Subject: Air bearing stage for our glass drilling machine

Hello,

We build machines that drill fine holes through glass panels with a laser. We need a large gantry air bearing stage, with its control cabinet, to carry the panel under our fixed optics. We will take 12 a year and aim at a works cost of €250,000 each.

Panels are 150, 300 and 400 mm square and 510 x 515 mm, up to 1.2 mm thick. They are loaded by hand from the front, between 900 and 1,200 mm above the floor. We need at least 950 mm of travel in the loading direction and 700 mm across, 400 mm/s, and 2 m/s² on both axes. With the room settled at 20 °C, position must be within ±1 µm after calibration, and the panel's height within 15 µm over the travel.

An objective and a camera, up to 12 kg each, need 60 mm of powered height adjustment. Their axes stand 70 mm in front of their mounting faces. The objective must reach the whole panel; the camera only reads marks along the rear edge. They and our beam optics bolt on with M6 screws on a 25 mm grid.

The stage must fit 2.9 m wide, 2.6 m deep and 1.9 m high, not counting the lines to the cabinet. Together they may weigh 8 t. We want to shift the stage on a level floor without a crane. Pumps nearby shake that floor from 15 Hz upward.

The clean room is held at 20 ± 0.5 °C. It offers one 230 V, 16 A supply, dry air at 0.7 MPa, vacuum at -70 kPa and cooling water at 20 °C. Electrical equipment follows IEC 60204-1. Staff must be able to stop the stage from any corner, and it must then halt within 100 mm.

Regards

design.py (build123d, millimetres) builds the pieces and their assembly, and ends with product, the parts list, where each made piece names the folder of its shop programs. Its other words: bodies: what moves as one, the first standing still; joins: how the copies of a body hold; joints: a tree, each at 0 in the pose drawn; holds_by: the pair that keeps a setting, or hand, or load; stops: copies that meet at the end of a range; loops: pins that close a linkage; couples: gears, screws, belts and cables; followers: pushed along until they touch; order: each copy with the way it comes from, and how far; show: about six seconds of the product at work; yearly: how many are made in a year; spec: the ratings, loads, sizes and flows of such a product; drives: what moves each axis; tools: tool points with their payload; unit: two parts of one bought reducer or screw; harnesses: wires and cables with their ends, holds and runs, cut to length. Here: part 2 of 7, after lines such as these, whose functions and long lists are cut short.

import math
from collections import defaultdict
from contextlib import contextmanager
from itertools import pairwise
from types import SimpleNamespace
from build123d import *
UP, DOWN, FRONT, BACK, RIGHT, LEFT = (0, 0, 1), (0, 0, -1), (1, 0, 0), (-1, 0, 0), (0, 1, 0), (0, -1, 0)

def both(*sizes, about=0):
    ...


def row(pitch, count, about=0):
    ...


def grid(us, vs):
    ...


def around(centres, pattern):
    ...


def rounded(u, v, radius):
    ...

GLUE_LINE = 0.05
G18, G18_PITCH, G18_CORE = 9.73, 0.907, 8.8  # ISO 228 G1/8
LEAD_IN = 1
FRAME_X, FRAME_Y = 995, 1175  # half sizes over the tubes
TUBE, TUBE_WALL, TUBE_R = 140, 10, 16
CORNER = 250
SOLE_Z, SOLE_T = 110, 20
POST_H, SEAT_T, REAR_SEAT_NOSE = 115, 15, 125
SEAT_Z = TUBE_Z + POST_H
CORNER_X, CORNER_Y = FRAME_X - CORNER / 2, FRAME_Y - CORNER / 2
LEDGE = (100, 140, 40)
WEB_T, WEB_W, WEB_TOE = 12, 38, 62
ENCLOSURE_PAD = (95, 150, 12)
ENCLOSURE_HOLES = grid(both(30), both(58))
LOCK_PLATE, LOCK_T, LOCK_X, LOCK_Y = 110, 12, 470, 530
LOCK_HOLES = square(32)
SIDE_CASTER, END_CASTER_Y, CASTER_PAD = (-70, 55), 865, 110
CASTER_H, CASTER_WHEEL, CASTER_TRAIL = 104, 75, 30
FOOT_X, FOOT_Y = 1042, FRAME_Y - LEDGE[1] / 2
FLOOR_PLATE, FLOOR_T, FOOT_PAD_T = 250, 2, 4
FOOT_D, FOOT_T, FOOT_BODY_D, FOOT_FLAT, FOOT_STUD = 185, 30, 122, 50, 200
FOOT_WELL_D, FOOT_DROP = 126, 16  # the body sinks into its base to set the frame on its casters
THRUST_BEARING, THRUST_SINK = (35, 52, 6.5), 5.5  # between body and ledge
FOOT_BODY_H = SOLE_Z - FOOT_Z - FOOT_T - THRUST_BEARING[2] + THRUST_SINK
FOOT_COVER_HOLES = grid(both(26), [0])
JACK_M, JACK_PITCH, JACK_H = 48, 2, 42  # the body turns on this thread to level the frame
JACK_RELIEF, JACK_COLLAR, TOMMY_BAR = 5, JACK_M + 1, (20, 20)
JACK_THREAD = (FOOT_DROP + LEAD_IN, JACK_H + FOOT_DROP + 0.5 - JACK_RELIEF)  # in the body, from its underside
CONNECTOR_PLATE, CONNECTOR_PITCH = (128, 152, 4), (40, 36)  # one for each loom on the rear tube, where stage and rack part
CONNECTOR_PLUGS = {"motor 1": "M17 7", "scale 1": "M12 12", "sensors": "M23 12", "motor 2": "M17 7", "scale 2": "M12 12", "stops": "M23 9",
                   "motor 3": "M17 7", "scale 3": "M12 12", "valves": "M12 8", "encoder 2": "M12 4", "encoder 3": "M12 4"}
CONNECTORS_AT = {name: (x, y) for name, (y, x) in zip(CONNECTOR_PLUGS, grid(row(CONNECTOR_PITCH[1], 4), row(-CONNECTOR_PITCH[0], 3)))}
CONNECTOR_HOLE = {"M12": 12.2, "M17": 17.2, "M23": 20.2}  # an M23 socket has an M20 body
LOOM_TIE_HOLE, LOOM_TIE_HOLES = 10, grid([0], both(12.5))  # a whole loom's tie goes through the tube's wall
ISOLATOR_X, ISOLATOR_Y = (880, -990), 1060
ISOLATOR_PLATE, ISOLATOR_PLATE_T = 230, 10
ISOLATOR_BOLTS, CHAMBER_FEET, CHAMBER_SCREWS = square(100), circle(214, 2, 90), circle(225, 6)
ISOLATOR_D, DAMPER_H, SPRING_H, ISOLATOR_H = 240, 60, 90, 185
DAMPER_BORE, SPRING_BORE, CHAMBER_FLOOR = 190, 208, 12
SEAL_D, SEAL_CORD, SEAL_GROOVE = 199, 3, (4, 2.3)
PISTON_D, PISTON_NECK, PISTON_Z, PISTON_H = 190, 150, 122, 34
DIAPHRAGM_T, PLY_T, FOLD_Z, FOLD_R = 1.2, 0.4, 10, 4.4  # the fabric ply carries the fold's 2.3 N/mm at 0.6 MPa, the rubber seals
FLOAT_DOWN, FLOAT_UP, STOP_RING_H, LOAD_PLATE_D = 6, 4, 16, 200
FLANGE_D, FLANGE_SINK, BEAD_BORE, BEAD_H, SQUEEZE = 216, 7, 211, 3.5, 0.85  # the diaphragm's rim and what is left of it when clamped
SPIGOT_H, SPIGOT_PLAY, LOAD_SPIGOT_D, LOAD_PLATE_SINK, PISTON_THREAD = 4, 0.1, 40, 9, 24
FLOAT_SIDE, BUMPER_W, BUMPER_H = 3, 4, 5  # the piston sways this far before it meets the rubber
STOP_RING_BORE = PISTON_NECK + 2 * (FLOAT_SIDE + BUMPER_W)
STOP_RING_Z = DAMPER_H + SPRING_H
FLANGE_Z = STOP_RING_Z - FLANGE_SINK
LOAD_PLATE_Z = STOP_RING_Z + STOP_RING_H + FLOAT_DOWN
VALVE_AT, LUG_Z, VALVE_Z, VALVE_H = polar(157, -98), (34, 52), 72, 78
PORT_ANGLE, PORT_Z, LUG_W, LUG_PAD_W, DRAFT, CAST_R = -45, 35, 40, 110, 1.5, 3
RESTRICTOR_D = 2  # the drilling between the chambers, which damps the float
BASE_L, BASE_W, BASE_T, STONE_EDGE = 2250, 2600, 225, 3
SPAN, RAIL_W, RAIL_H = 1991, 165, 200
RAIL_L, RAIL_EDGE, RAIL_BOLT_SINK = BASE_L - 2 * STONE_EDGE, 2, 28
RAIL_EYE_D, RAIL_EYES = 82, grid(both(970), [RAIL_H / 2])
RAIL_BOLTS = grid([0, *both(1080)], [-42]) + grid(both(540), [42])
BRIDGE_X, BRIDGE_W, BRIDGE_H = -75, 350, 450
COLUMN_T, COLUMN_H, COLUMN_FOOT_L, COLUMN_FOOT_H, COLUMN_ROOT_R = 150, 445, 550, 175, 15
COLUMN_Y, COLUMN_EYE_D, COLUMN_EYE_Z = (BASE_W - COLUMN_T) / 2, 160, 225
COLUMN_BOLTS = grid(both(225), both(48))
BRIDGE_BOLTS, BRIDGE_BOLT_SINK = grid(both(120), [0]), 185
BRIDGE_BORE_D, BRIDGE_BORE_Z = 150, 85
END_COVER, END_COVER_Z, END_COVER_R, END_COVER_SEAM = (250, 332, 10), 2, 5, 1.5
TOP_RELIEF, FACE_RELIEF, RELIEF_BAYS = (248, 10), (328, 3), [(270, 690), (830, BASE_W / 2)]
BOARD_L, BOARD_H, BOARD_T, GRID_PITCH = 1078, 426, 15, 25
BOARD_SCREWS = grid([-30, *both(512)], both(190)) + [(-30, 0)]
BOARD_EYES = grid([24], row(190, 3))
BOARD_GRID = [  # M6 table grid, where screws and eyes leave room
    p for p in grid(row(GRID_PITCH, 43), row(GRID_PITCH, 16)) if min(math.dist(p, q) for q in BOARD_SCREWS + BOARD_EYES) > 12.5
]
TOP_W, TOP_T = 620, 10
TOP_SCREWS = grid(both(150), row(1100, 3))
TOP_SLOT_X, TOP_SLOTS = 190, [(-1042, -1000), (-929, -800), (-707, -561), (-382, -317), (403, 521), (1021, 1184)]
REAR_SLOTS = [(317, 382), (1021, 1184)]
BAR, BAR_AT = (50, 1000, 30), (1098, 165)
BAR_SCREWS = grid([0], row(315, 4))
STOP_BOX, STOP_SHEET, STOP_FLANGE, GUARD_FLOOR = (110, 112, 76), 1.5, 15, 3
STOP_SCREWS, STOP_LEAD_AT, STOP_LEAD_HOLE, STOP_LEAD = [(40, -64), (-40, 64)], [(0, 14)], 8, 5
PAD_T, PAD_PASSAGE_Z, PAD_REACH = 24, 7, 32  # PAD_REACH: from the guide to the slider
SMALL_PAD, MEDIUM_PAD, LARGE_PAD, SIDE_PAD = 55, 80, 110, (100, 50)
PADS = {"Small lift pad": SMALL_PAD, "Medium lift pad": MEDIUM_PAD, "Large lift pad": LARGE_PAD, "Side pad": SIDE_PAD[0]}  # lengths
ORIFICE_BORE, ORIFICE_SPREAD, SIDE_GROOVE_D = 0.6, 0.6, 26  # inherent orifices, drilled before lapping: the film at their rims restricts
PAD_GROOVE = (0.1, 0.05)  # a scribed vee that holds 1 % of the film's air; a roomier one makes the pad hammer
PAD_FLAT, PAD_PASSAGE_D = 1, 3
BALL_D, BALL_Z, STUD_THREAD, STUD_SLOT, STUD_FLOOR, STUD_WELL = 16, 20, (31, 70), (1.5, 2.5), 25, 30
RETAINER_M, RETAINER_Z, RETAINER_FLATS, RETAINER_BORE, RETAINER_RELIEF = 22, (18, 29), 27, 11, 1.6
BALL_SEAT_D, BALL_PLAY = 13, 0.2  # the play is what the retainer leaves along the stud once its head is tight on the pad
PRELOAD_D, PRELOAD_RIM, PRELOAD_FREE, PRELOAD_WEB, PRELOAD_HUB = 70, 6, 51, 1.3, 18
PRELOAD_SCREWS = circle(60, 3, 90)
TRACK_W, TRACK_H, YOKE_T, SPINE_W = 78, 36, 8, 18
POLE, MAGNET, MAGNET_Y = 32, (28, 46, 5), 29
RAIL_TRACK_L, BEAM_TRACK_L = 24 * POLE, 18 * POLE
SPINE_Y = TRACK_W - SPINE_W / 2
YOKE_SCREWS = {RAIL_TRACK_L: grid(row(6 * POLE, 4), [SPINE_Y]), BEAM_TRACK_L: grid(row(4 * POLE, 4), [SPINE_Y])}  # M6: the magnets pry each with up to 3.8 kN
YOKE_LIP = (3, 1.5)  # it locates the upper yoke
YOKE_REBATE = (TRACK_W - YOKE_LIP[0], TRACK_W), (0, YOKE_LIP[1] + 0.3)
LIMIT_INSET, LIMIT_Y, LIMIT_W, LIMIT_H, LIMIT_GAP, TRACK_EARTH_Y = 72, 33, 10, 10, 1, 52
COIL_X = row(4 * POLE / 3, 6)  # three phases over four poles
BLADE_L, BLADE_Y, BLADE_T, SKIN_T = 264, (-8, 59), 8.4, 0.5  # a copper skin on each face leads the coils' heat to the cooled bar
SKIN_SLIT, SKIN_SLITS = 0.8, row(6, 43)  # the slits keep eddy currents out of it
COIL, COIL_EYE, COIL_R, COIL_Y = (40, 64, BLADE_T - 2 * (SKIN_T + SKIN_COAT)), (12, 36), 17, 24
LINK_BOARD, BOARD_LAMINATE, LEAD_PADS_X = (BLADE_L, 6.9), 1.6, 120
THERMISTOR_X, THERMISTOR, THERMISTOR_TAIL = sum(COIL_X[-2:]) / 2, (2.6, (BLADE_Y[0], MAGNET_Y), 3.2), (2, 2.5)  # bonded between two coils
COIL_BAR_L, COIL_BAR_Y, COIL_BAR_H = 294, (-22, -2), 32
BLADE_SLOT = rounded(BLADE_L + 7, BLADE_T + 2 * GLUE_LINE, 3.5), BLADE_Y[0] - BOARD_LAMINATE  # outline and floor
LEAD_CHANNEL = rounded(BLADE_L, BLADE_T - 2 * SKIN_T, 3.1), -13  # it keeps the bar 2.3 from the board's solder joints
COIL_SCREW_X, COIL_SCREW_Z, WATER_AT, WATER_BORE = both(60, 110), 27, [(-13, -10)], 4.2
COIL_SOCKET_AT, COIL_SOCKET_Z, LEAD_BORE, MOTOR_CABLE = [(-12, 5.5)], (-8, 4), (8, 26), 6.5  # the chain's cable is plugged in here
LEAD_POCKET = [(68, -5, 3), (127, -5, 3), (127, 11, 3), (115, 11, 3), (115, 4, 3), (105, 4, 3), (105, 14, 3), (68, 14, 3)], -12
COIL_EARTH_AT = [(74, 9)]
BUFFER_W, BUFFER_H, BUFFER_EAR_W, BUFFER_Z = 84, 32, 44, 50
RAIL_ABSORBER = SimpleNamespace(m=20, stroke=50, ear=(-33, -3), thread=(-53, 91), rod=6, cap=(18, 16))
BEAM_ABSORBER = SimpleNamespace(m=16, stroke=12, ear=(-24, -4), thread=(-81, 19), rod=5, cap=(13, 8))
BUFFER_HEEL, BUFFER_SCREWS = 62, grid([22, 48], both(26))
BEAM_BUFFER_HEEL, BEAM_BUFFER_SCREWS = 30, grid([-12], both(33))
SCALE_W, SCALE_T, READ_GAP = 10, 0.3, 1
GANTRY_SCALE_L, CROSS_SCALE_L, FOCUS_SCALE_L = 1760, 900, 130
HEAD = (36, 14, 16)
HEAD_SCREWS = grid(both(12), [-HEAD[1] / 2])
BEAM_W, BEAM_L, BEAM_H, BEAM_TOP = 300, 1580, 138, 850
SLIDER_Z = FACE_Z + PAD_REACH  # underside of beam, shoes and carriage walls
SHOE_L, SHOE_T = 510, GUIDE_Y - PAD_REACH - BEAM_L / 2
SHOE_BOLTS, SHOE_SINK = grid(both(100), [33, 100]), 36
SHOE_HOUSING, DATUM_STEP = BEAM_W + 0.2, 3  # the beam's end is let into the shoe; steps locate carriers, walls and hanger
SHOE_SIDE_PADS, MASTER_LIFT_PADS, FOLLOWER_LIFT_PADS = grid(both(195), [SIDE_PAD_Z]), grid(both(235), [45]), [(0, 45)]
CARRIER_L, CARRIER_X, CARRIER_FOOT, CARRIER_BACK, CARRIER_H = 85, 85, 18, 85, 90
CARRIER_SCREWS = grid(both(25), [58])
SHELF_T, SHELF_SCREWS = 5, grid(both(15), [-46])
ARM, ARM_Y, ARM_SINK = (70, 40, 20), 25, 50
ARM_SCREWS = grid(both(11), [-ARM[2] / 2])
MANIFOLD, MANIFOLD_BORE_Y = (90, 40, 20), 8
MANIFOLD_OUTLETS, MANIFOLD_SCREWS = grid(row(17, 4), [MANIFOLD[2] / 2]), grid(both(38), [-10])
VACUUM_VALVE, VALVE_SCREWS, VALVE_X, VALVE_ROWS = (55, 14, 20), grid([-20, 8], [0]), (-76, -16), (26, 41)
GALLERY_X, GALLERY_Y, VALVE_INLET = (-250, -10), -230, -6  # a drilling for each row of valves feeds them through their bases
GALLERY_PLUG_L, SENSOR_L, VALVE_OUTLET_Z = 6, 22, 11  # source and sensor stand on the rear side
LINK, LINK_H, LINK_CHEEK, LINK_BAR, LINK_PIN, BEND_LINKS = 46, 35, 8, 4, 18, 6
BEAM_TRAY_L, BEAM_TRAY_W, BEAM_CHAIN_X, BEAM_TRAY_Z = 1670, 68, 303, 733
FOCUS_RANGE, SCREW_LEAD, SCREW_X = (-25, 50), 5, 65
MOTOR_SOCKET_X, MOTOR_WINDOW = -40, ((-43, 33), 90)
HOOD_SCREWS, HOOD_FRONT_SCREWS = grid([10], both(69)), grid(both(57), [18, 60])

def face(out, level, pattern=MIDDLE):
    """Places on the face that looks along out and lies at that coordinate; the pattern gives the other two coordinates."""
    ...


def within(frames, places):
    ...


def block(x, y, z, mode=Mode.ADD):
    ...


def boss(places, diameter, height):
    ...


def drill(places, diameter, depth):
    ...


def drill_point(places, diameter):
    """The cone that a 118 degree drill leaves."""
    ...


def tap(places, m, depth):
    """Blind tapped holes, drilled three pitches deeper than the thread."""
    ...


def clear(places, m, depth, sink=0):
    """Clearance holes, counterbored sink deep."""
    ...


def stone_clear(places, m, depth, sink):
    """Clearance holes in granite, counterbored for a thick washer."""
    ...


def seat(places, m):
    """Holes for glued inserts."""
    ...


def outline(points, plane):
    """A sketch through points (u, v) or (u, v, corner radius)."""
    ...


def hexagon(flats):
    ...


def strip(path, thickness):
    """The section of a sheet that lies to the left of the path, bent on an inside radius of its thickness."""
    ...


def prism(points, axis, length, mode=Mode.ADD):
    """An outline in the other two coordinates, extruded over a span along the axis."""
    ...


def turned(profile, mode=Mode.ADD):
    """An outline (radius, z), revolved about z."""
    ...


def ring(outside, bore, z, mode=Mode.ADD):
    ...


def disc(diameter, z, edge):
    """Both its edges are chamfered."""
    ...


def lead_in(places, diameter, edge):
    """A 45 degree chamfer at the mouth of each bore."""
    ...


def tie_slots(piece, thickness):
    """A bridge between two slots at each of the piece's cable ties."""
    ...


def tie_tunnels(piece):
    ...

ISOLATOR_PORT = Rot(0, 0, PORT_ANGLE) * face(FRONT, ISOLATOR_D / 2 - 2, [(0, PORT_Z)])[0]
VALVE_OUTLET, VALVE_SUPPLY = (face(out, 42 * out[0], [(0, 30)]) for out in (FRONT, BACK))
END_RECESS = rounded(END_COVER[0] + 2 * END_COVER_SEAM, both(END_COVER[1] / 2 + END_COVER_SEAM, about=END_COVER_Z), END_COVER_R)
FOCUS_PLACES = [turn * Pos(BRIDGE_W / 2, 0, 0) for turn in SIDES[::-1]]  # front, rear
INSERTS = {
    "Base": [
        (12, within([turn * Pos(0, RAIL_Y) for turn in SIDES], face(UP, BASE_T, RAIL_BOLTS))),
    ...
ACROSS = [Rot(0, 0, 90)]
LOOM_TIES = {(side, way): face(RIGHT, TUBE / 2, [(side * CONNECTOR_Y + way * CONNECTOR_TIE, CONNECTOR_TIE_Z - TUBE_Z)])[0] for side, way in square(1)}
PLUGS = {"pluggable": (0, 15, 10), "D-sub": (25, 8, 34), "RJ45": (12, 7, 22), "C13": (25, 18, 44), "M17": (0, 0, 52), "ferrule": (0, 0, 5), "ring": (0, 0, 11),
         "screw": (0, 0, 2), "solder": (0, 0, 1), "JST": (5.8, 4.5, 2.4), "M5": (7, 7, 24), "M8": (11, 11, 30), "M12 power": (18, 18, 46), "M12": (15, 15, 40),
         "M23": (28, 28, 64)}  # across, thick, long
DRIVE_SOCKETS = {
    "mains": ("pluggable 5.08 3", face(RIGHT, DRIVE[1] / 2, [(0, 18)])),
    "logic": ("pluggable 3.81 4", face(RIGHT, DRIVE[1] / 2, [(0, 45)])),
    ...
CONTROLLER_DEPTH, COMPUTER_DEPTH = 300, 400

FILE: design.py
SOCKETS = {
    "Linear motor drive": DRIVE_SOCKETS,
    "Focus drive": DRIVE_SOCKETS,
    "Vacuum valve": {"coil": ("JST PH 2", face(UP, VACUUM_VALVE[2], [(VALVE_INLET, 0)]))},
    "Vacuum sensor": {"signal": ("M8 3", face(UP, SENSOR_L))},
    "Limit sensor": {"signal": ("M5 3", face(FRONT, 6, [(0, LIMIT_H / 2)]))},
    "Readhead": {"signal": ("M8 8", face(LEFT, -HEAD[1], [(0, HEAD[2] / 2)]))},
    "Motion controller": {name: (plug, face(DOWN, -CONTROLLER_DEPTH, [(x, 0)])) for name, plug, x in (
        ("supply", "pluggable 5.08 2", -185), ("signals", "D-sub 15", -130), ("trigger", "D-sub 9", -70), ("host", "RJ45", -20), ("bus out", "RJ45", 20))},
    "Rack computer": {name: (plug, face(DOWN, -COMPUTER_DEPTH, [(x, 0)])) for name, plug, x in (("mains", "C13", -160), ("host", "RJ45", -110))},
}


def socket_mouths(piece):
    for plug, places in SOCKETS[piece].values():
        kind, *sizes = plug.split()
        across, thick, _ = PLUGS[kind]
        with Locations(*places):
            Box(across or math.prod(map(float, sizes)) + 2, thick, 4, mode=Mode.SUBTRACT)


def insert_seats(piece):
    for m, places in INSERTS[piece]:
        seat(places, m)


def anchors(chain):
    """The middles of a chain's fixed and moving end links, along it."""
    bend, below, above = chain
    return bend - (below - 0.5) * LINK, bend - (above - 0.5) * LINK


def anchor_holes(width, along=0, across=0):
    return grid([along], both((width - LINK_CHEEK) / 2, about=across))


def orifices(pad):
    return grid(row(ORIFICE_SPREAD * PADS[pad], 2), [0])


def pad_grooves(pad):
    """(x, diameter) of the rings that spread the air; a side pad has one for each orifice, which stiffens it against rocking."""
    spread = ORIFICE_SPREAD * PADS[pad]
    return grid(both((spread - SIDE_GROOVE_D) / 2), [SIDE_GROOVE_D]) if pad == "Side pad" else [(0, spread)]


def pad_port(pad):
    return face(FRONT, PADS[pad] / 2 - PAD_FLAT * (pad != "Side pad"), [(0, PAD_PASSAGE_Z)])


# ======== Frame and feet


def frame_tube(piece, length, locks=(), loom_ties=()):
    with BuildPart() as part:
        prism(rounded(TUBE, (0, TUBE), TUBE_R), "x", length)
        prism(rounded(TUBE - 2 * TUBE_WALL, (TUBE_WALL, TUBE - TUBE_WALL), TUBE_R - TUBE_WALL), "x", length, Mode.SUBTRACT)
        for x in locks:
            drill(face(UP, TUBE, around([(x, 0)], LOCK_HOLES)), 8, TUBE_WALL)
        for place in loom_ties:
            drill(within([place], face(UP, 0, LOOM_TIE_HOLES)), LOOM_TIE_HOLE, TUBE_WALL)
        drill(face(DOWN, 0), 5, TUBE_WALL)  # vent for welding
        tie_tunnels(piece)
    return part.part


def make_side_tube():
    return frame_tube("Side tube", 2 * (FRAME_X - CORNER), both(LOCK_X))


def make_end_tube():
    return frame_tube("End tube", 2 * (FRAME_Y - CORNER), both(LOCK_Y), LOOM_TIES.values())


def make_cross_tube():
    return frame_tube("Cross tube", 2 * (FRAME_Y - TUBE))


def make_corner_post():
    with BuildPart() as part:
        prism(rounded(CORNER, CORNER, TUBE_R), "z", (0, POST_H))
        prism(rounded(CORNER - 2 * TUBE_WALL, CORNER - 2 * TUBE_WALL, TUBE_R - TUBE_WALL), "z", (0, POST_H), Mode.SUBTRACT)
        tie_tunnels("Corner post")
    return part.part


def make_corner_sole():
    with BuildPart() as part:
        block(CORNER, CORNER, SOLE_T)
        drill(face(UP, SOLE_T / 2, [SIDE_CASTER]), 20, SOLE_T)
    return part.part


def isolator_seat(x, y):
    """About the isolator's axis; faced and tapped after welding."""
    with BuildPart() as part:
        block(x, y, (0, SEAT_T))
        drill(face(UP, SEAT_T, ISOLATOR_BOLTS), 10, SEAT_T)
    return part.part


def make_front_seat():
    return isolator_seat(both(CORNER / 2, about=CORNER_X - ISOLATOR_X[0]), both(CORNER / 2, about=CORNER_Y - ISOLATOR_Y))


def make_rear_seat():
    return isolator_seat((FRAME_X - CORNER + ISOLATOR_X[1], REAR_SEAT_NOSE), 2 * (ISOLATOR_Y + CORNER - FRAME_Y))


def make_foot_ledge():
    with BuildPart() as part:
        block((0, LEDGE[0]), LEDGE[1], (0, LEDGE[2]))
        clear(face(UP, LEDGE[2], [(FOOT_X - FRAME_X, 0)]), 16, LEDGE[2])
    return part.part


def make_ledge_web():
    height = SEAT_Z - SOLE_Z - LEDGE[2]
    with BuildPart() as part:
        prism([(0, 0), (WEB_TOE, 0), (WEB_TOE, 3), (WEB_W, 3, 20), (WEB_W, height), (0, height)], "y", WEB_T)
    return part.part


def make_enclosure_pad():
    with BuildPart() as part:
        block(*ENCLOSURE_PAD[:2], (0, ENCLOSURE_PAD[2]))
        drill(face(DOWN, 0, ENCLOSURE_HOLES), 6, ENCLOSURE_PAD[2])
    return part.part


def make_caster_pad():
    with BuildPart() as part:
        block(CASTER_PAD, CASTER_PAD, (0, SOLE_T))
        drill(face(DOWN, 0), 20, SOLE_T)
    return part.part


def make_connector_plate():
    length, height, thickness = CONNECTOR_PLATE
    with BuildPart() as part:
        prism(rounded(length, height, 5), "z", thickness)
        for name, plug in CONNECTOR_PLUGS.items():
            drill(face(UP, thickness / 2, [CONNECTORS_AT[name]]), CONNECTOR_HOLE[plug.split()[0]], thickness)
    return part.part


def make_lock_plate():
    with BuildPart() as part:
        prism(rounded(LOCK_PLATE, LOCK_PLATE, 10), "z", (0, LOCK_T))
        clear(face(UP, LOCK_T, LOCK_HOLES), 8, LOCK_T)
    return part.part


def make_caster_fork():
    axle = CASTER_WHEEL / 2 - CASTER_H
    with BuildPart() as part:
        prism([(-38, -14), (-38, -30), (CASTER_TRAIL, axle - 20, 12), (CASTER_TRAIL + 18, axle, 10), (38, -14)], "y", 62)
        block(200, 52, (-CASTER_H, -22), Mode.SUBTRACT)
        boss(face(DOWN, 0), 80, 14)
        boss(face(UP, 0), 20, SOLE_T - 2)
        boss(face(RIGHT, -37, [(CASTER_TRAIL, axle)]), 14, 74)
    return part.part


def make_caster_wheel():
    with BuildPart() as part:
        turned([(7.05, -25), (CASTER_WHEEL / 2, -25, 5), (CASTER_WHEEL / 2, 25, 5), (7.05, 25)])
    return part.part


def make_floor_plate():
    with BuildPart() as part:
        block(FLOOR_PLATE, FLOOR_PLATE, (0, FLOOR_T))
    return part.part


def make_foot_pad():
    with BuildPart() as part:
        boss(face(UP, 0), FOOT_D - 10, FOOT_PAD_T)
    return part.part


def foot_spindle():
    crest, root, top = JACK_M / 2, JACK_M / 2 - 1.5, FOOT_T + JACK_H
    with BuildPart() as part:
        turned([(0, 0), (FOOT_D / 2 - 1, 0), (FOOT_D / 2, 1), (FOOT_D / 2, FOOT_T, 14), (root, FOOT_T, 1), (root, FOOT_T + JACK_RELIEF),
                (crest, FOOT_T + JACK_RELIEF + 3), (crest, top - 1.5), (root, top), (0, top)])
        clear(face(UP, top), 16, JACK_H)
        drill(face(UP, FOOT_T), 16, FOOT_T)
    return part.part


def make_foot_base():
    with BuildPart() as part:
        add(foot_spindle())
        ring(FOOT_WELL_D, JACK_COLLAR, (FOOT_T - FOOT_DROP, FOOT_T), Mode.SUBTRACT)
    return part.part


def make_foot_body():
    """A tommy bar turns it; one of its two sockets lies under the cover."""
    with BuildPart() as part:
        disc(FOOT_BODY_D, (0, FOOT_BODY_H), 1)
        clear(face(UP, FOOT_BODY_H), 16, FOOT_BODY_H)
        drill(face(UP, FOOT_BODY_H), THRUST_BEARING[1] + 0.5, THRUST_SINK)
        drill(face(DOWN, 0), JACK_M, JACK_THREAD[1])
        drill(face(DOWN, 0), JACK_M + 2 * LEAD_IN, FOOT_DROP)
        lead_in(face(DOWN, FOOT_DROP), JACK_M, LEAD_IN)
        drill(face(DOWN, JACK_THREAD[1]), JACK_M + 0.5, JACK_RELIEF)
        block((FOOT_FLAT, FOOT_BODY_D), FOOT_BODY_D, (0, FOOT_BODY_H), Mode.SUBTRACT)
        tap(face(FRONT, FOOT_FLAT, around([(0, FOOT_BODY_H / 2)], FOOT_COVER_HOLES)), 4, 8)
        drill(face(FRONT, FOOT_FLAT, [(0, FOOT_BODY_H / 2)]) + face(BACK, -FOOT_BODY_D / 2, [(0, FOOT_BODY_H / 2)]), *TOMMY_BAR)
    return part.part


def make_foot_cover():
    with BuildPart() as part:
        block(68, FOOT_BODY_H - 6, (0, 2))
        clear(face(UP, 2, FOOT_COVER_HOLES), 4, 2)
    return part.part


# ======== Isolators


def make_isolator_plate():
    with BuildPart() as part:
        prism(rounded(ISOLATOR_PLATE, ISOLATOR_PLATE, 8), "z", (-ISOLATOR_PLATE_T, 0))
        clear(face(UP, 0, ISOLATOR_BOLTS), 10, ISOLATOR_PLATE_T)
        clear(face(DOWN, -ISOLATOR_PLATE_T, CHAMBER_FEET), 5, ISOLATOR_PLATE_T, sink=6)
    return part.part


def damper_casting(stock=0):
    """The outside as cast, parted at the top of the valve's lug, with stock on both end faces."""
    (x, y), parting, pad = VALVE_AT, Plane.XY.offset(LUG_Z[1]), ISOLATOR_D / 2 + 2
    extrude(outline(rounded(both(LUG_W / 2, about=x), (y - LUG_W / 2, 0), 18), parting), LUG_Z[1] - LUG_Z[0], dir=DOWN, taper=DRAFT)
    fillet(edges().group_by(Axis.Z)[0], 2)
    with BuildSketch(parting) as wall:
        Circle(ISOLATOR_D / 2 + 0.5)
        RectangleRounded(LUG_PAD_W, pad, 8, align=(Align.CENTER, Align.MAX))
        fillet(wall.vertices().filter_by_position(Axis.X, *both(LUG_PAD_W)).group_by(Axis.Y)[-1], CAST_R)
    extrude(wall.sketch, DAMPER_H + stock - LUG_Z[1], dir=UP, taper=DRAFT)
    extrude(wall.sketch, LUG_Z[1] + stock, dir=DOWN, taper=DRAFT)
    on_pad = edges().filter_by_position(Axis.Y, *both(1, about=-pad)).filter_by_position(Axis.Z, LUG_Z[0] - 1, LUG_Z[1] + 1)
    fillet(on_pad.filter_by_position(Axis.X, *both(LUG_W / 2, about=x)), CAST_R)


def make_damping_chamber():
    with BuildPart() as part:
        damper_casting()
        drill(face(UP, DAMPER_H), DAMPER_BORE, DAMPER_H - CHAMBER_FLOOR)
        lead_in(face(UP, DAMPER_H), DAMPER_BORE, LEAD_IN)
        ring(SEAL_D + SEAL_GROOVE[0], SEAL_D - SEAL_GROOVE[0], (DAMPER_H - SEAL_GROOVE[1], DAMPER_H), Mode.SUBTRACT)
        clear(face(UP, LUG_Z[1], [VALVE_AT]), 10, LUG_Z[1] - LUG_Z[0])
        tap(face(UP, DAMPER_H, CHAMBER_SCREWS), 6, 14)
        tap(face(DOWN, 0, CHAMBER_FEET), 5, 10)
        drill([ISOLATOR_PORT * Pos(0, 0, 3)], 20, 3)
        drill([ISOLATOR_PORT], G18, 10)
        drill([ISOLATOR_PORT], G18_CORE, (ISOLATOR_D - DAMPER_BORE) / 2 + 3)
    return part.part


def make_spring_chamber():
    """Its spigot centres it on the damping chamber; the diaphragm's rim lies in the recess at its mouth."""
    bore, recess, ledge = SPRING_BORE / 2, FLANGE_D / 2, SPRING_H - FLANGE_SINK
    with BuildPart() as part:
        turned([(0, 0), (ISOLATOR_D / 2, 0, 2), (ISOLATOR_D / 2, SPRING_H), (recess, SPRING_H), (recess, ledge), (bore, ledge, 0.6),
                (bore, CHAMBER_FLOOR, 5), (0, CHAMBER_FLOOR)])
        lead_in(face(UP, SPRING_H), FLANGE_D, LEAD_IN / 2)
        disc(DAMPER_BORE - SPIGOT_PLAY, 2 * SPIGOT_H, LEAD_IN)
        drill(face(UP, CHAMBER_FLOOR), RESTRICTOR_D, CHAMBER_FLOOR + SPIGOT_H)
        clear(face(UP, SPRING_H, CHAMBER_SCREWS), 6, SPRING_H)
    return part.part


def diaphragm_line(depth):
    """Cup and fold, so deep under the piston's side."""
    bore, piston, floor, fold = SPRING_BORE / 2 - depth, PISTON_D / 2 + depth, PISTON_Z - FLANGE_Z - depth, FOLD_Z - depth
    return [(0, floor), (piston, floor, 3 + depth), (piston, fold, FOLD_R - depth), (bore, fold, FOLD_R - depth), (bore, DIAPHRAGM_T - depth, 0.6 + depth)]


def diaphragm_skins():
    """From the axis out to the rim, which lies on z = 0: the air side, the ply's inner and outer face, and the bead's crown."""
    rim, bead, edge = FLANGE_D / 2 - 0.4, BEAD_BORE / 2 + 0.4, BEAD_H - 0.6
    bond, piston_side = (diaphragm_line(depth) + [(bead + depth, DIAPHRAGM_T - depth, 0.4 + depth), (bead + depth, edge)] for depth in (PLY_T, 0))
    return diaphragm_line(DIAPHRAGM_T) + [(rim, 0)], bond, piston_side, [(bead + PLY_T, BEAD_H, 0.5), (rim, BEAD_H, 0.5)]


def make_diaphragm_ply():
    """It passes under the stop ring's nose and turns up in the bead."""
    _, bond, piston_side, _ = diaphragm_skins()
    with BuildPart() as part:
        turned(bond + piston_side[::-1])
    return part.part


def make_rolling_diaphragm():
    """The fold rolls between bore and piston, and the piston sits in its cup."""
    air_side, bond, _, crown = diaphragm_skins()
    with BuildPart() as part:
        turned(air_side + (bond[:-1] + crown)[::-1])
    return part.part


def make_isolator_piston():
    height = LOAD_PLATE_Z - PISTON_Z
    with BuildPart() as part:
        turned([(0, 0), (PISTON_D / 2, 0, 3), (PISTON_D / 2, PISTON_H, 1), (0, PISTON_H)])
        disc(PISTON_NECK, (PISTON_H / 2, height), LEAD_IN)
        drill(face(UP, height), LOAD_SPIGOT_D, SPIGOT_H + 0.5)
        lead_in(face(UP, height), LOAD_SPIGOT_D, LEAD_IN)
        tap(face(UP, height), 8, PISTON_THREAD)
    return part.part


def make_stop_ring():
    """It seats on the spring chamber, and its stepped spigot squeezes the diaphragm's rim and traps the bead."""
    bore, step, neck = SPRING_BORE / 2, BEAD_BORE / 2, STOP_RING_BORE / 2
    pilot, roof = (FLANGE_D - SPIGOT_PLAY) / 2, PISTON_Z + PISTON_H + FLOAT_UP - STOP_RING_Z
    nose, shoulder = (SQUEEZE * height - FLANGE_SINK for height in (DIAPHRAGM_T, BEAD_H))
    with BuildPart() as part:
        turned([(neck, roof), (bore, roof, 1), (bore, nose, 0.6), (step, nose), (step, shoulder), (pilot - 0.5, shoulder), (pilot, shoulder + 0.5),
                (pilot, 0), (ISOLATOR_D / 2, 0), (ISOLATOR_D / 2, STOP_RING_H, 1), (neck, STOP_RING_H, 1)])
        lead_in(face(DOWN, roof), 2 * neck, LEAD_IN)
        clear(face(UP, STOP_RING_H, CHAMBER_SCREWS), 6, STOP_RING_H, sink=7)
    return part.part


def make_piston_bumper():
    with BuildPart() as part:
        ring(STOP_RING_BORE - 2 * GLUE_LINE, PISTON_NECK + 2 * FLOAT_SIDE, (0, BUMPER_H))
    return part.part


def make_load_plate():
    thickness = ISOLATOR_H - LOAD_PLATE_Z
    with BuildPart() as part:
        disc(LOAD_PLATE_D, (0, thickness), LEAD_IN)
        disc(LOAD_SPIGOT_D - SPIGOT_PLAY, 2 * SPIGOT_H, LEAD_IN)
        clear(face(UP, thickness), 8, thickness + SPIGOT_H, sink=LOAD_PLATE_SINK)
    return part.part


def make_chamber_seal():
    with BuildPart() as part:
        Torus(SEAL_D / 2, SEAL_CORD / 2)
    return part.part


def make_levelling_valve():
    with BuildPart() as part:
        turned([(0, 0), (24, 0, 3), (24, 52), (29, 52), (29, 60), (16, 60), (16, VALVE_H), (0, VALVE_H)])
        drill(face(DOWN, 0), 10, 12)
        drill(face(UP, VALVE_H), 8.1, 24)
        boss(within(VALVE_SUPPLY + VALVE_OUTLET, face(DOWN, 0)), 12, 22)  # push-in ports for 6 tube
        drill(VALVE_SUPPLY + VALVE_OUTLET, 6, 14)
    return part.part


def make_valve_plunger():
    reach = ISOLATOR_H - VALVE_Z
    with BuildPart() as part:
        turned([(0, VALVE_H - 14), (4, VALVE_H - 14), (4, reach - 5), (12, reach - 5), (12, reach), (0, reach)])
    return part.part


# ======== Granite and what is fixed to it


def make_base():
    with BuildPart() as part:
        block(BASE_L, BASE_W, (0, BASE_T))
        chamfer(part.edges(), STONE_EDGE)
        insert_seats("Base")
    return part.part


def make_rail():
    """Its guide face looks along -y."""
    with BuildPart() as part:
        block(RAIL_L, RAIL_W, (0, RAIL_H))
        chamfer(part.edges().filter_by_position(Axis.Z, 1, RAIL_H), RAIL_EDGE)
        drill(face(RIGHT, RAIL_W / 2, RAIL_EYES), RAIL_EYE_D, RAIL_W)
        stone_clear(face(UP, RAIL_H, RAIL_BOLTS), 12, RAIL_H, RAIL_BOLT_SINK)
        insert_seats("Rail")
    return part.part


def make_column():
    foot, shaft = COLUMN_FOOT_L / 2, BRIDGE_W / 2
    with BuildPart() as part:
        half = [(foot, 0), (foot, COLUMN_FOOT_H), (shaft, COLUMN_FOOT_H, COLUMN_ROOT_R), (shaft, COLUMN_H)]
        prism(half + [(-x, *rest) for x, *rest in half[::-1]], "y", COLUMN_T)
        drill(face(RIGHT, COLUMN_T / 2, [(0, COLUMN_EYE_Z)]), COLUMN_EYE_D, COLUMN_T)
        clear(face(UP, COLUMN_FOOT_H, COLUMN_BOLTS), 16, COLUMN_FOOT_H)
        insert_seats("Column")
    return part.part


def make_bridge():
    with BuildPart() as part:
        block(BRIDGE_W, BASE_W, BRIDGE_H)
        block(TOP_RELIEF[0], BASE_W, (BRIDGE_H / 2 - TOP_RELIEF[1], BRIDGE_H / 2), Mode.SUBTRACT)
        for side in (-1, 1):
            for start, end in RELIEF_BAYS:
                block((BRIDGE_W / 2 - FACE_RELIEF[1], BRIDGE_W / 2), (side * start, side * end), FACE_RELIEF[0], Mode.SUBTRACT)
            prism(END_RECESS, "y", (side * (BASE_W / 2 - END_COVER[2]), side * BASE_W / 2), Mode.SUBTRACT)
        drill(face(RIGHT, BASE_W / 2, grid([0], both(BRIDGE_BORE_Z, about=END_COVER_Z))), BRIDGE_BORE_D, BASE_W)
        stone_clear(face(UP, BRIDGE_H / 2, around(grid([0], both(COLUMN_Y)), BRIDGE_BOLTS)), 16, BRIDGE_H, BRIDGE_BOLT_SINK)
        insert_seats("Bridge")
    return part.part


def make_bridge_end_cover():
    with BuildPart() as part:
        prism(rounded(*END_COVER[:2], END_COVER_R), "z", (0, END_COVER[2]))
    return part.part


def make_breadboard():
    with BuildPart() as part:
        block((0, BOARD_T), BOARD_L, BOARD_H)
        drill(face(FRONT, BOARD_T, BOARD_GRID), 6, BOARD_T)
        drill(face(FRONT, BOARD_T, BOARD_EYES), 14, BOARD_T)
        clear(face(FRONT, BOARD_T, BOARD_SCREWS), 8, BOARD_T, sink=8)
    return part.part


def make_top_plate():
    motors = [place * Pos(SCREW_X, 0) for place in FOCUS_PLACES]
    with BuildPart() as part:
        block(TOP_W, BASE_W, (0, TOP_T))
        for slot in TOP_SLOTS:
            prism(rounded(both(15, about=TOP_SLOT_X), slot, 6), "z", (0, TOP_T), Mode.SUBTRACT)
        for slot in REAR_SLOTS:
            prism(rounded(both(15, about=-TOP_SLOT_X - 15), slot, 6), "z", (0, TOP_T), Mode.SUBTRACT)
        tie_slots("Top plate", TOP_T)
        for motor in motors:
            prism(rounded([(motor * Pos(x, 0)).position.X for x in MOTOR_WINDOW[0]], MOTOR_WINDOW[1], 6), "z", (0, TOP_T), Mode.SUBTRACT)
        drill(within(motors, face(UP, TOP_T, HOOD_SCREWS)), 5, TOP_T)
        clear(face(UP, TOP_T, TOP_SCREWS), 8, TOP_T, sink=6)
    return part.part


def make_slotted_bar():
    width, length, height = BAR
    with BuildPart() as part:
        prism(rounded(width, (0, height), 2), "y", length)
        for side in (-1, 1):
            block((side * (width / 2 - 3), side * width / 2), length, both(3, about=height / 2), Mode.SUBTRACT)
            block((side * (width / 2 - 8), side * (width / 2 - 2)), length, both(6, about=height / 2), Mode.SUBTRACT)
            block(both(2, about=side * 12), length, (height - 3, height), Mode.SUBTRACT)
            block(both(3.5, about=side * 12), length, (height - 6, height - 2), Mode.SUBTRACT)
        drill(face(RIGHT, length / 2, [(0, height / 2)]), 20, length)
        drill(face(RIGHT, length / 2, grid(both(20.5), both(10.5, about=height / 2))), 4.2, length)
        clear(face(UP, height, BAR_SCREWS), 8, height)
    return part.part


def make_stop_box():
    (length, width, height), t = STOP_BOX, STOP_SHEET
    x, y = length / 2, width / 2
    with BuildPart() as part:
        prism(strip([(y + STOP_FLANGE, t), (y, t), (y, height), (-y, height), (-y, t), (-y - STOP_FLANGE, t)], t), "x", length - 4 * t)
        prism(strip([(x, 1), (x, height), (-x, height), (-x, 1)], t), "y", width - 4 * t)
        drill(face(UP, height), 22.3, t)  # IEC 60947-5-1, 22 mm
        drill(face(BACK, -x, STOP_LEAD_AT), STOP_LEAD_HOLE, t)
        clear(face(UP, t, STOP_SCREWS), 4, t)
    return part.part


def make_stop_grommet():
    bore, neck, lip = STOP_LEAD / 2, STOP_LEAD_HOLE / 2, STOP_LEAD_HOLE / 2 + 2
    with BuildPart() as part:
        turned([(bore, 2), (lip, 2, 1), (lip, 0), (neck, 0), (neck, -STOP_SHEET), (lip - 1, -STOP_SHEET), (neck, -4), (bore, -4)])
    return part.part


def make_stop_guard():
    with BuildPart() as part:
        turned([(11.15, 0), (38, 0, 3), (40, 37), (37, 37), (35, GUARD_FLOOR), (11.15, GUARD_FLOOR)])
        prism(rounded(38, (14, 60), 6), "x", 100, Mode.SUBTRACT)
    return part.part


def make_stop_switch():
    with BuildPart() as part:
        turned([(0, -45), (10, -45), (10, -16), (11, -16), (11, 0), (15, 0), (15, 12), (6.05, 12), (6.05, 0), (0, 0)])
    return part.part


def make_stop_button():
    with BuildPart() as part:
        turned([(0, 5), (6, 5), (6, 17), (20, 17), (20, 29, 5), (0, 31)])
    return part.part


def make_switch_nut():
    with BuildPart() as part:
        prism(hexagon(27), "z", (0, 6))
        drill(face(UP, 6), 22, 6)
    return part.part

# ======== Air bearings


def pad_features(pad):
    """One drilling feeds the orifices in the face; the back has a cone for the ball and a thread for its retainer."""
    radius, port = BALL_SEAT_D / 2, pad_port(pad)
    apex = BALL_Z - BALL_D / 2 / math.sin(math.radians(59))
    turned([(0, apex), (radius, apex + radius / math.tan(math.radians(59))), (radius, PAD_T), (0, PAD_T)], Mode.SUBTRACT)
    drill(face(UP, PAD_T), RETAINER_M, PAD_T - RETAINER_Z[0] + 1.5)
    drill(face(UP, PAD_T), RETAINER_M - 1, PAD_T - RETAINER_Z[0] + 3.1)
    tap(port, 5, 6)
    drill(port, PAD_PASSAGE_D, port[0].position.X - orifices(pad)[0][0] + 3)
    drill(face(DOWN, 0, orifices(pad)), ORIFICE_BORE, PAD_PASSAGE_Z)
    for x, diameter in pad_grooves(pad):
        vee = [*grid(row(PAD_GROOVE[0], 2, x + diameter / 2), [0]), (x + diameter / 2, PAD_GROOVE[1])]
        revolve(outline(vee, Plane.XZ), Axis((x, 0, 0), UP), mode=Mode.SUBTRACT)


def lift_pad(pad):
    radius = PADS[pad] / 2
    with BuildPart() as part:
        disc(2 * radius, (0, PAD_T), 0.5)
        block((radius - PAD_FLAT, radius), 2 * radius, (0, PAD_T), Mode.SUBTRACT)
        pad_features(pad)
    return part.part


def make_small_lift_pad():
    return lift_pad("Small lift pad")


def make_medium_lift_pad():
    return lift_pad("Medium lift pad")


def make_large_lift_pad():
    return lift_pad("Large lift pad")


def make_side_pad():
    with BuildPart() as part:
        block(*SIDE_PAD, (0, PAD_T))
        pad_features("Side pad")
    return part.part


def make_ball_stud():
    start, end = STUD_THREAD
    with BuildPart() as part:
        turned([(0, BALL_Z), (4, BALL_Z), (4, start - 2), (5, start), (5, end - 0.6), (4.4, end), (0, end)])
        with Locations((0, 0, BALL_Z)):
            Sphere(BALL_D / 2)
        block(STUD_SLOT[0], 10, (end - STUD_SLOT[1], end), Mode.SUBTRACT)
    return part.part


def make_ball_retainer():
    """Its head is tightened on the pad's back."""
    (low, high), apex, slope = RETAINER_Z, BALL_Z + BALL_D + BALL_PLAY, math.tan(math.radians(30))
    mouth, throat = BALL_D / 2 + 0.25, RETAINER_BORE / 2
    with BuildPart() as part:
        prism(hexagon(RETAINER_FLATS), "z", (PAD_T, high))
        disc(RETAINER_M, (low, high), 0.6)
        ring(RETAINER_M, RETAINER_M - RETAINER_RELIEF, (PAD_T - RETAINER_RELIEF, PAD_T), Mode.SUBTRACT)
        turned([(0, low), (mouth, low), (mouth, apex - mouth / slope), (throat, apex - throat / slope), (throat, high), (0, high)], Mode.SUBTRACT)
    return part.part


def make_preload_diaphragm():
    """The stud is set in its hub; the web gives way to errors and growth of the guides."""
    with BuildPart() as part:
        turned([(5, 0), (PRELOAD_D / 2, 0), (PRELOAD_D / 2, PRELOAD_RIM), (PRELOAD_FREE / 2, PRELOAD_RIM), (PRELOAD_FREE / 2, PRELOAD_WEB, 1),
                (PRELOAD_HUB / 2, PRELOAD_WEB, 1), (PRELOAD_HUB / 2, STUD_FLOOR), (5, STUD_FLOOR)])
        clear(face(DOWN, 0, PRELOAD_SCREWS), 4, PRELOAD_RIM)
    return part.part


def stud_seats(places, depth):
    """Fine threads for ball studs, with wells for their lock nuts from the far side."""
    drill(places, 10, STUD_FLOOR)
    drill([place * Pos(0, 0, -STUD_FLOOR) for place in places], STUD_WELL, depth - STUD_FLOOR)


def preload_seats(places, depth):
    drill(places, PRELOAD_D + 0.2, PRELOAD_RIM)
    drill(places, STUD_WELL, depth)
    tap(within(places, [Rot(180, 0, 0) * hole for hole in face(DOWN, PRELOAD_RIM, PRELOAD_SCREWS)]), 4, 12)


def make_air_manifold():
    length, width, height = MANIFOLD
    with BuildPart() as part:
        block(length, width, (0, height))
        drill(face(FRONT, length / 2, [(MANIFOLD_BORE_Y, height / 2)]), G18_CORE, length)
        for out in (FRONT, BACK):
            drill(face(out, out[0] * length / 2, [(MANIFOLD_BORE_Y, height / 2)]), G18, 9)
        drill(face(LEFT, -width / 2, MANIFOLD_OUTLETS), 4.2, width / 2 + MANIFOLD_BORE_Y)
        drill(face(LEFT, -width / 2, MANIFOLD_OUTLETS), 5, 7)
        clear(face(UP, height, MANIFOLD_SCREWS), 4, height, sink=4)
    return part.part


def push_in_reach(tube):
    return 2 * tube + 7


def push_in(thread, length, tube, elbow=False):
    """A push-in fitting: the thread points to -z; an elbow's mouth looks along +y."""
    body, reach = tube + 4.5, push_in_reach(tube)
    with BuildPart() as part:
        boss(face(DOWN, 0), thread, length)
        prism(hexagon(round(thread) + 3), "z", (0, 4))
        boss(face(UP, 0), body - 1, reach)
        drill(face(DOWN, -length), min(tube - 1.5, thread - 2), length + reach - 3)
        if elbow:
            boss(face(RIGHT, -body / 2, [(0, reach - 4)]), body, reach + body / 2)
            drill(face(RIGHT, reach, [(0, reach - 4)]), tube, reach + 1)
        else:
            drill(face(UP, reach), tube, reach - 4)
    return part.part


def make_fitting_m5():
    return push_in(5, 4, 4)


def make_water_fitting():
    return push_in(5, 4, 6)


def make_vacuum_elbow():
    return push_in(5, 4, 6, elbow=True)


def make_elbow_m5():
    return push_in(5, 4, 4, elbow=True)


def make_fitting_g18():
    return push_in(G18, 6, 6)


def make_elbow_g18():
    return push_in(G18, 6, 6, elbow=True)


def blanking_plug(thread, length):
    with BuildPart() as part:
        boss(face(DOWN, 0), thread, length)
        prism(hexagon(round(thread) + 3), "z", (0, 4))
    return part.part


def make_blank_m5():
    return blanking_plug(5, 4)


def make_blank_g18():
    return blanking_plug(G18, 6)


# ======== Linear motors, scales and buffers


def track_holes(length):
    """A mounting hole at every pole, of which three are used."""
    return [hole for hole in grid(row(POLE, length // POLE - 1), [SPINE_Y]) if hole not in YOKE_SCREWS[length]]


def lower_yoke(length):
    top, lip = TRACK_H - YOKE_T, TRACK_W - YOKE_LIP[0]
    with BuildPart() as part:
        prism([(0, 0), (TRACK_W, 0), (TRACK_W, top + YOKE_LIP[1]), (lip, top + YOKE_LIP[1]), (lip, top), (TRACK_W - SPINE_W, top),
               (TRACK_W - SPINE_W, YOKE_T), (0, YOKE_T)], "x", length - 0.2)
        clear(face(UP, top, track_holes(length)), 5, top)
        tap(face(UP, top, YOKE_SCREWS[length]), 6, 14)
    return part.part


def upper_yoke(length):
    with BuildPart() as part:
        block(length - 0.2, (0, TRACK_W), (0, YOKE_T))
        block(length, *YOKE_REBATE, Mode.SUBTRACT)
        clear(face(UP, YOKE_T, track_holes(length)), 5, YOKE_T, sink=5)
        clear(face(UP, YOKE_T, YOKE_SCREWS[length]), 6, YOKE_T)
        for y, m in ((LIMIT_Y, 3), (TRACK_EARTH_Y, 4)):
            drill(face(UP, YOKE_T, grid(both(length / 2 - LIMIT_INSET), [y])), m, YOKE_T)
    return part.part


def make_rail_lower_yoke():
    with BuildPart() as part:
        add(lower_yoke(RAIL_TRACK_L))
        tie_tunnels("Rail lower yoke")
    return part.part


def make_rail_upper_yoke():
    return upper_yoke(RAIL_TRACK_L)


def make_beam_lower_yoke():
    return lower_yoke(BEAM_TRACK_L)


def make_beam_upper_yoke():
    return upper_yoke(BEAM_TRACK_L)


def make_magnet_row(length):
    """Blocks of alternating polarity on a spacing foil."""
    with BuildPart() as part:
        block(length - POLE, MAGNET[1], (0, 0.3))
        with GridLocations(POLE, 0, length // POLE, 1):
            Box(*MAGNET, align=(Align.CENTER, Align.CENTER, Align.MIN))
    return part.part


def make_motor_coil():
    with BuildPart() as part:
        prism(rounded(*COIL[:2], COIL_R), "z", COIL[2])
        prism(rounded(*COIL_EYE, 3), "z", COIL[2], Mode.SUBTRACT)
    return part.part


def make_coil_potting():
    """The mould's pins hold the coils by their eyes, which the skins close."""
    (width, length, _), thickness = COIL, BLADE_T - 2 * SKIN_T
    with BuildPart() as part:
        block(BLADE_L, BLADE_Y, thickness)
        for x in COIL_X:
            prism(rounded(both(width / 2, about=x), both(length / 2, about=COIL_Y), COIL_R), "z", thickness, Mode.SUBTRACT)
            block(both(13, about=x), (BLADE_Y[0], COIL_Y), thickness, Mode.SUBTRACT)  # the coil's ends pass here to the link board
        block(COIL_X[-2:], THERMISTOR[1], thickness, Mode.SUBTRACT)  # the thermistor lies here against both coils
    return part.part


def make_coil_skin():
    """A comb that covers the coils and the link board's edge. Silver epoxy bonds and earths its bare root in the bar's slot."""
    with BuildPart() as part:
        block(BLADE_L, (BLADE_SLOT[1], BLADE_Y[1]), (0, SKIN_T))
        with Locations(*grid(SKIN_SLITS, [0])):
            Box(SKIN_SLIT, BLADE_Y[1], SKIN_T, align=(Align.CENTER, Align.MIN, Align.MIN), mode=Mode.SUBTRACT)
    return part.part


def make_thermistor():
    with BuildPart() as part:
        block(*THERMISTOR)
        boss(face(LEFT, BLADE_Y[0]), *THERMISTOR_TAIL)
    return part.part


def make_coil_link_board():
    """Its buried tracks join the coils in star. It takes the motor's lead, and the thermistor's sleeve passes through it."""
    with BuildPart() as part:
        block(*LINK_BOARD, (0, BOARD_LAMINATE))
        drill(face(DOWN, 0, grid(row(4.8, 3, LEAD_PADS_X), [0])), 1.6, BOARD_LAMINATE)
        drill(face(DOWN, 0, [(THERMISTOR_X, 0)]), THERMISTOR_TAIL[0] + 0.2, BOARD_LAMINATE)
    return part.part


def make_coil_bar():
    """The blade is bonded into its slot, and water runs along it. The lead is soldered and earthed in a pocket that its carrier closes."""
    socket = face(FRONT, COIL_BAR_L / 2, COIL_SOCKET_AT)
    with BuildPart() as part:
        block(COIL_BAR_L, COIL_BAR_Y, COIL_BAR_H)
        for points, floor in (BLADE_SLOT, LEAD_CHANNEL):
            prism(points, "y", (floor, COIL_BAR_Y[1]), Mode.SUBTRACT)
        prism(LEAD_POCKET[0], "y", (COIL_BAR_Y[0], LEAD_POCKET[1]), Mode.SUBTRACT)
        tap(face(LEFT, LEAD_POCKET[1], COIL_EARTH_AT), 3, 6.5)
        drill(face(FRONT, COIL_BAR_L / 2, WATER_AT), WATER_BORE, COIL_BAR_L)
        for out in (FRONT, BACK):
            drill(face(out, out[0] * COIL_BAR_L / 2, WATER_AT), 5, 6)
        drill(socket, 12, 10.5)
        drill(socket, 10.5, 14)
        drill(socket, *LEAD_BORE)
        drill_point(within(socket, within(face(UP, -LEAD_BORE[1]), ACROSS)), LEAD_BORE[0])
        tap(face(LEFT, COIL_BAR_Y[0], grid(COIL_SCREW_X, [COIL_SCREW_Z - TRACK_H / 2])), 5, 11)
    return part.part


def make_motor_socket():
    tail, mouth = COIL_SOCKET_Z
    with BuildPart() as part:  # IEC 61076-2-111, M12, coding M
        boss(face(DOWN, 0), 12, -tail)
        prism(hexagon(15), "z", (0, mouth))
    return part.part


def make_cable_gland(m, cable, flats, height):
    with BuildPart() as part:
        boss(face(UP, -8), m, 14)
        prism(hexagon(flats), "z", (0, 3.5))
        turned([(0, 5.5), (0.56 * flats, 5.5), (0.56 * flats, height - 6), (0.4 * flats, height), (0, height)])
        drill(face(UP, height), cable, height + 8)
    return part.part


def make_limit_sensor():
    with BuildPart() as part:
        block((-18, 6), LIMIT_W, (0, LIMIT_H))
        clear(face(UP, LIMIT_H), 3, LIMIT_H)
    return part.part


def tape_scale(length):
    with BuildPart() as part:
        block(length, SCALE_W, (0, SCALE_T))
    return part.part


def make_gantry_scale():
    return tape_scale(GANTRY_SCALE_L)


def make_cross_scale():
    return tape_scale(CROSS_SCALE_L)


def make_focus_scale():
    return tape_scale(FOCUS_SCALE_L)


def make_readhead():
    """It reads along +y."""
    with BuildPart() as part:
        prism(rounded(HEAD[0], (-HEAD[1], 0), 1.5), "z", (0, HEAD[2]))
        clear(face(UP, HEAD[2], HEAD_SCREWS), 3, HEAD[2])
    return part.part


def make_readhead_shelf():
    with BuildPart() as part:
        prism(rounded(44, (-54, 0), 3), "z", (-SHELF_T, 0))
        drill(face(UP, 0, HEAD_SCREWS), 3, SHELF_T)
        clear(face(UP, 0, SHELF_SCREWS), 4, SHELF_T)
    return part.part


def buffer_ear(absorber):
    half, (front, back) = BUFFER_EAR_W / 2, absorber.ear
    prism([(-half, BUFFER_H), (half, BUFFER_H), (half, BUFFER_Z), (10, BUFFER_Z + 17), (-10, BUFFER_Z + 17), (-half, BUFFER_Z)], "x", absorber.ear)
    drill(face(FRONT, back, [(0, BUFFER_Z)]), absorber.m, back - front)


def make_buffer_block():
    """Its front corners are cut away, so that the motor's cable and hoses stay clear with the absorber fully in."""
    front, back = RAIL_ABSORBER.ear
    half = [(front, BUFFER_EAR_W / 2), (back, BUFFER_EAR_W / 2, 9), (12, BUFFER_W / 2), (BUFFER_HEEL, BUFFER_W / 2)]
    with BuildPart() as part:
        prism([(x, -y, *radius) for x, y, *radius in half] + half[::-1], "z", (0, BUFFER_H))
        buffer_ear(RAIL_ABSORBER)
        clear(face(UP, BUFFER_H, BUFFER_SCREWS), 6, BUFFER_H)
    return part.part


def make_beam_buffer_block():
    with BuildPart() as part:
        block((BEAM_ABSORBER.ear[0], BEAM_BUFFER_HEEL), BUFFER_W, (0, BUFFER_H))
        buffer_ear(BEAM_ABSORBER)
        clear(face(UP, BUFFER_H, BEAM_BUFFER_SCREWS), 8, BUFFER_H)
    return part.part


def make_absorber_body(absorber):
    (nose, tail), radius = absorber.thread, absorber.m / 2
    with BuildPart() as part:
        turned([(0, nose), (radius, nose), (radius, tail), (radius - 2, tail), (radius - 2, tail + 8), (0, tail + 8)])
        drill(face(DOWN, nose), absorber.rod + 0.1, absorber.stroke + 18)
    return part.part


def make_absorber_plunger(absorber):
    (cap, length), nose, rod = absorber.cap, absorber.thread[0], absorber.rod / 2
    neck = nose - absorber.stroke
    with BuildPart() as part:
        turned([(0, neck - length), (cap / 2, neck - length, 2), (cap / 2, neck), (rod, neck), (rod, nose + 16), (0, nose + 16)])
    return part.part


# ======== Gantry


def make_crossbeam():
    with BuildPart() as part:
        block(BEAM_W, BEAM_L, (0, BEAM_H))
        chamfer(part.edges().filter_by(Axis.Y), RAIL_EDGE)
        insert_seats("Crossbeam")
    return part.part


def shoe_features():
    """The beam's end lies at y = 0, the rail beyond +y."""
    block(SHOE_L, (-DATUM_STEP, SHOE_T), (0, BEAM_H))
    block(SHOE_HOUSING, (-DATUM_STEP, 0), (0, BEAM_H), Mode.SUBTRACT)
    clear(face(RIGHT, SHOE_T, SHOE_BOLTS), 12, SHOE_T, sink=SHOE_SINK)
    tap(face(UP, BEAM_H, around(grid(both(CARRIER_X), [0]), CARRIER_SCREWS)), 8, 18)
    tap(face(UP, BEAM_H, around([(0, SHOE_T + PAD_REACH - READ_GAP)], SHELF_SCREWS)), 4, 9)
    for out in (FRONT, BACK):
        tap(face(out, out[0] * SHOE_L / 2, around([(ARM_Y, BEAM_TRAY_Z - SLIDER_Z)], ARM_SCREWS)), 6, 12)


def make_master_shoe():
    with BuildPart() as part:
        shoe_features()
        stud_seats(face(DOWN, 0, MASTER_LIFT_PADS), BEAM_H)
        stud_seats(face(RIGHT, SHOE_T, SHOE_SIDE_PADS), SHOE_T + DATUM_STEP)
        tie_tunnels("Master shoe")
    return part.part


def make_preload_shoe():
    with BuildPart() as part:
        shoe_features()
        stud_seats(face(DOWN, 0, FOLLOWER_LIFT_PADS), BEAM_H)
        preload_seats(face(RIGHT, SHOE_T, SHOE_SIDE_PADS), SHOE_T + DATUM_STEP)
        tie_tunnels("Preload shoe")
    return part.part
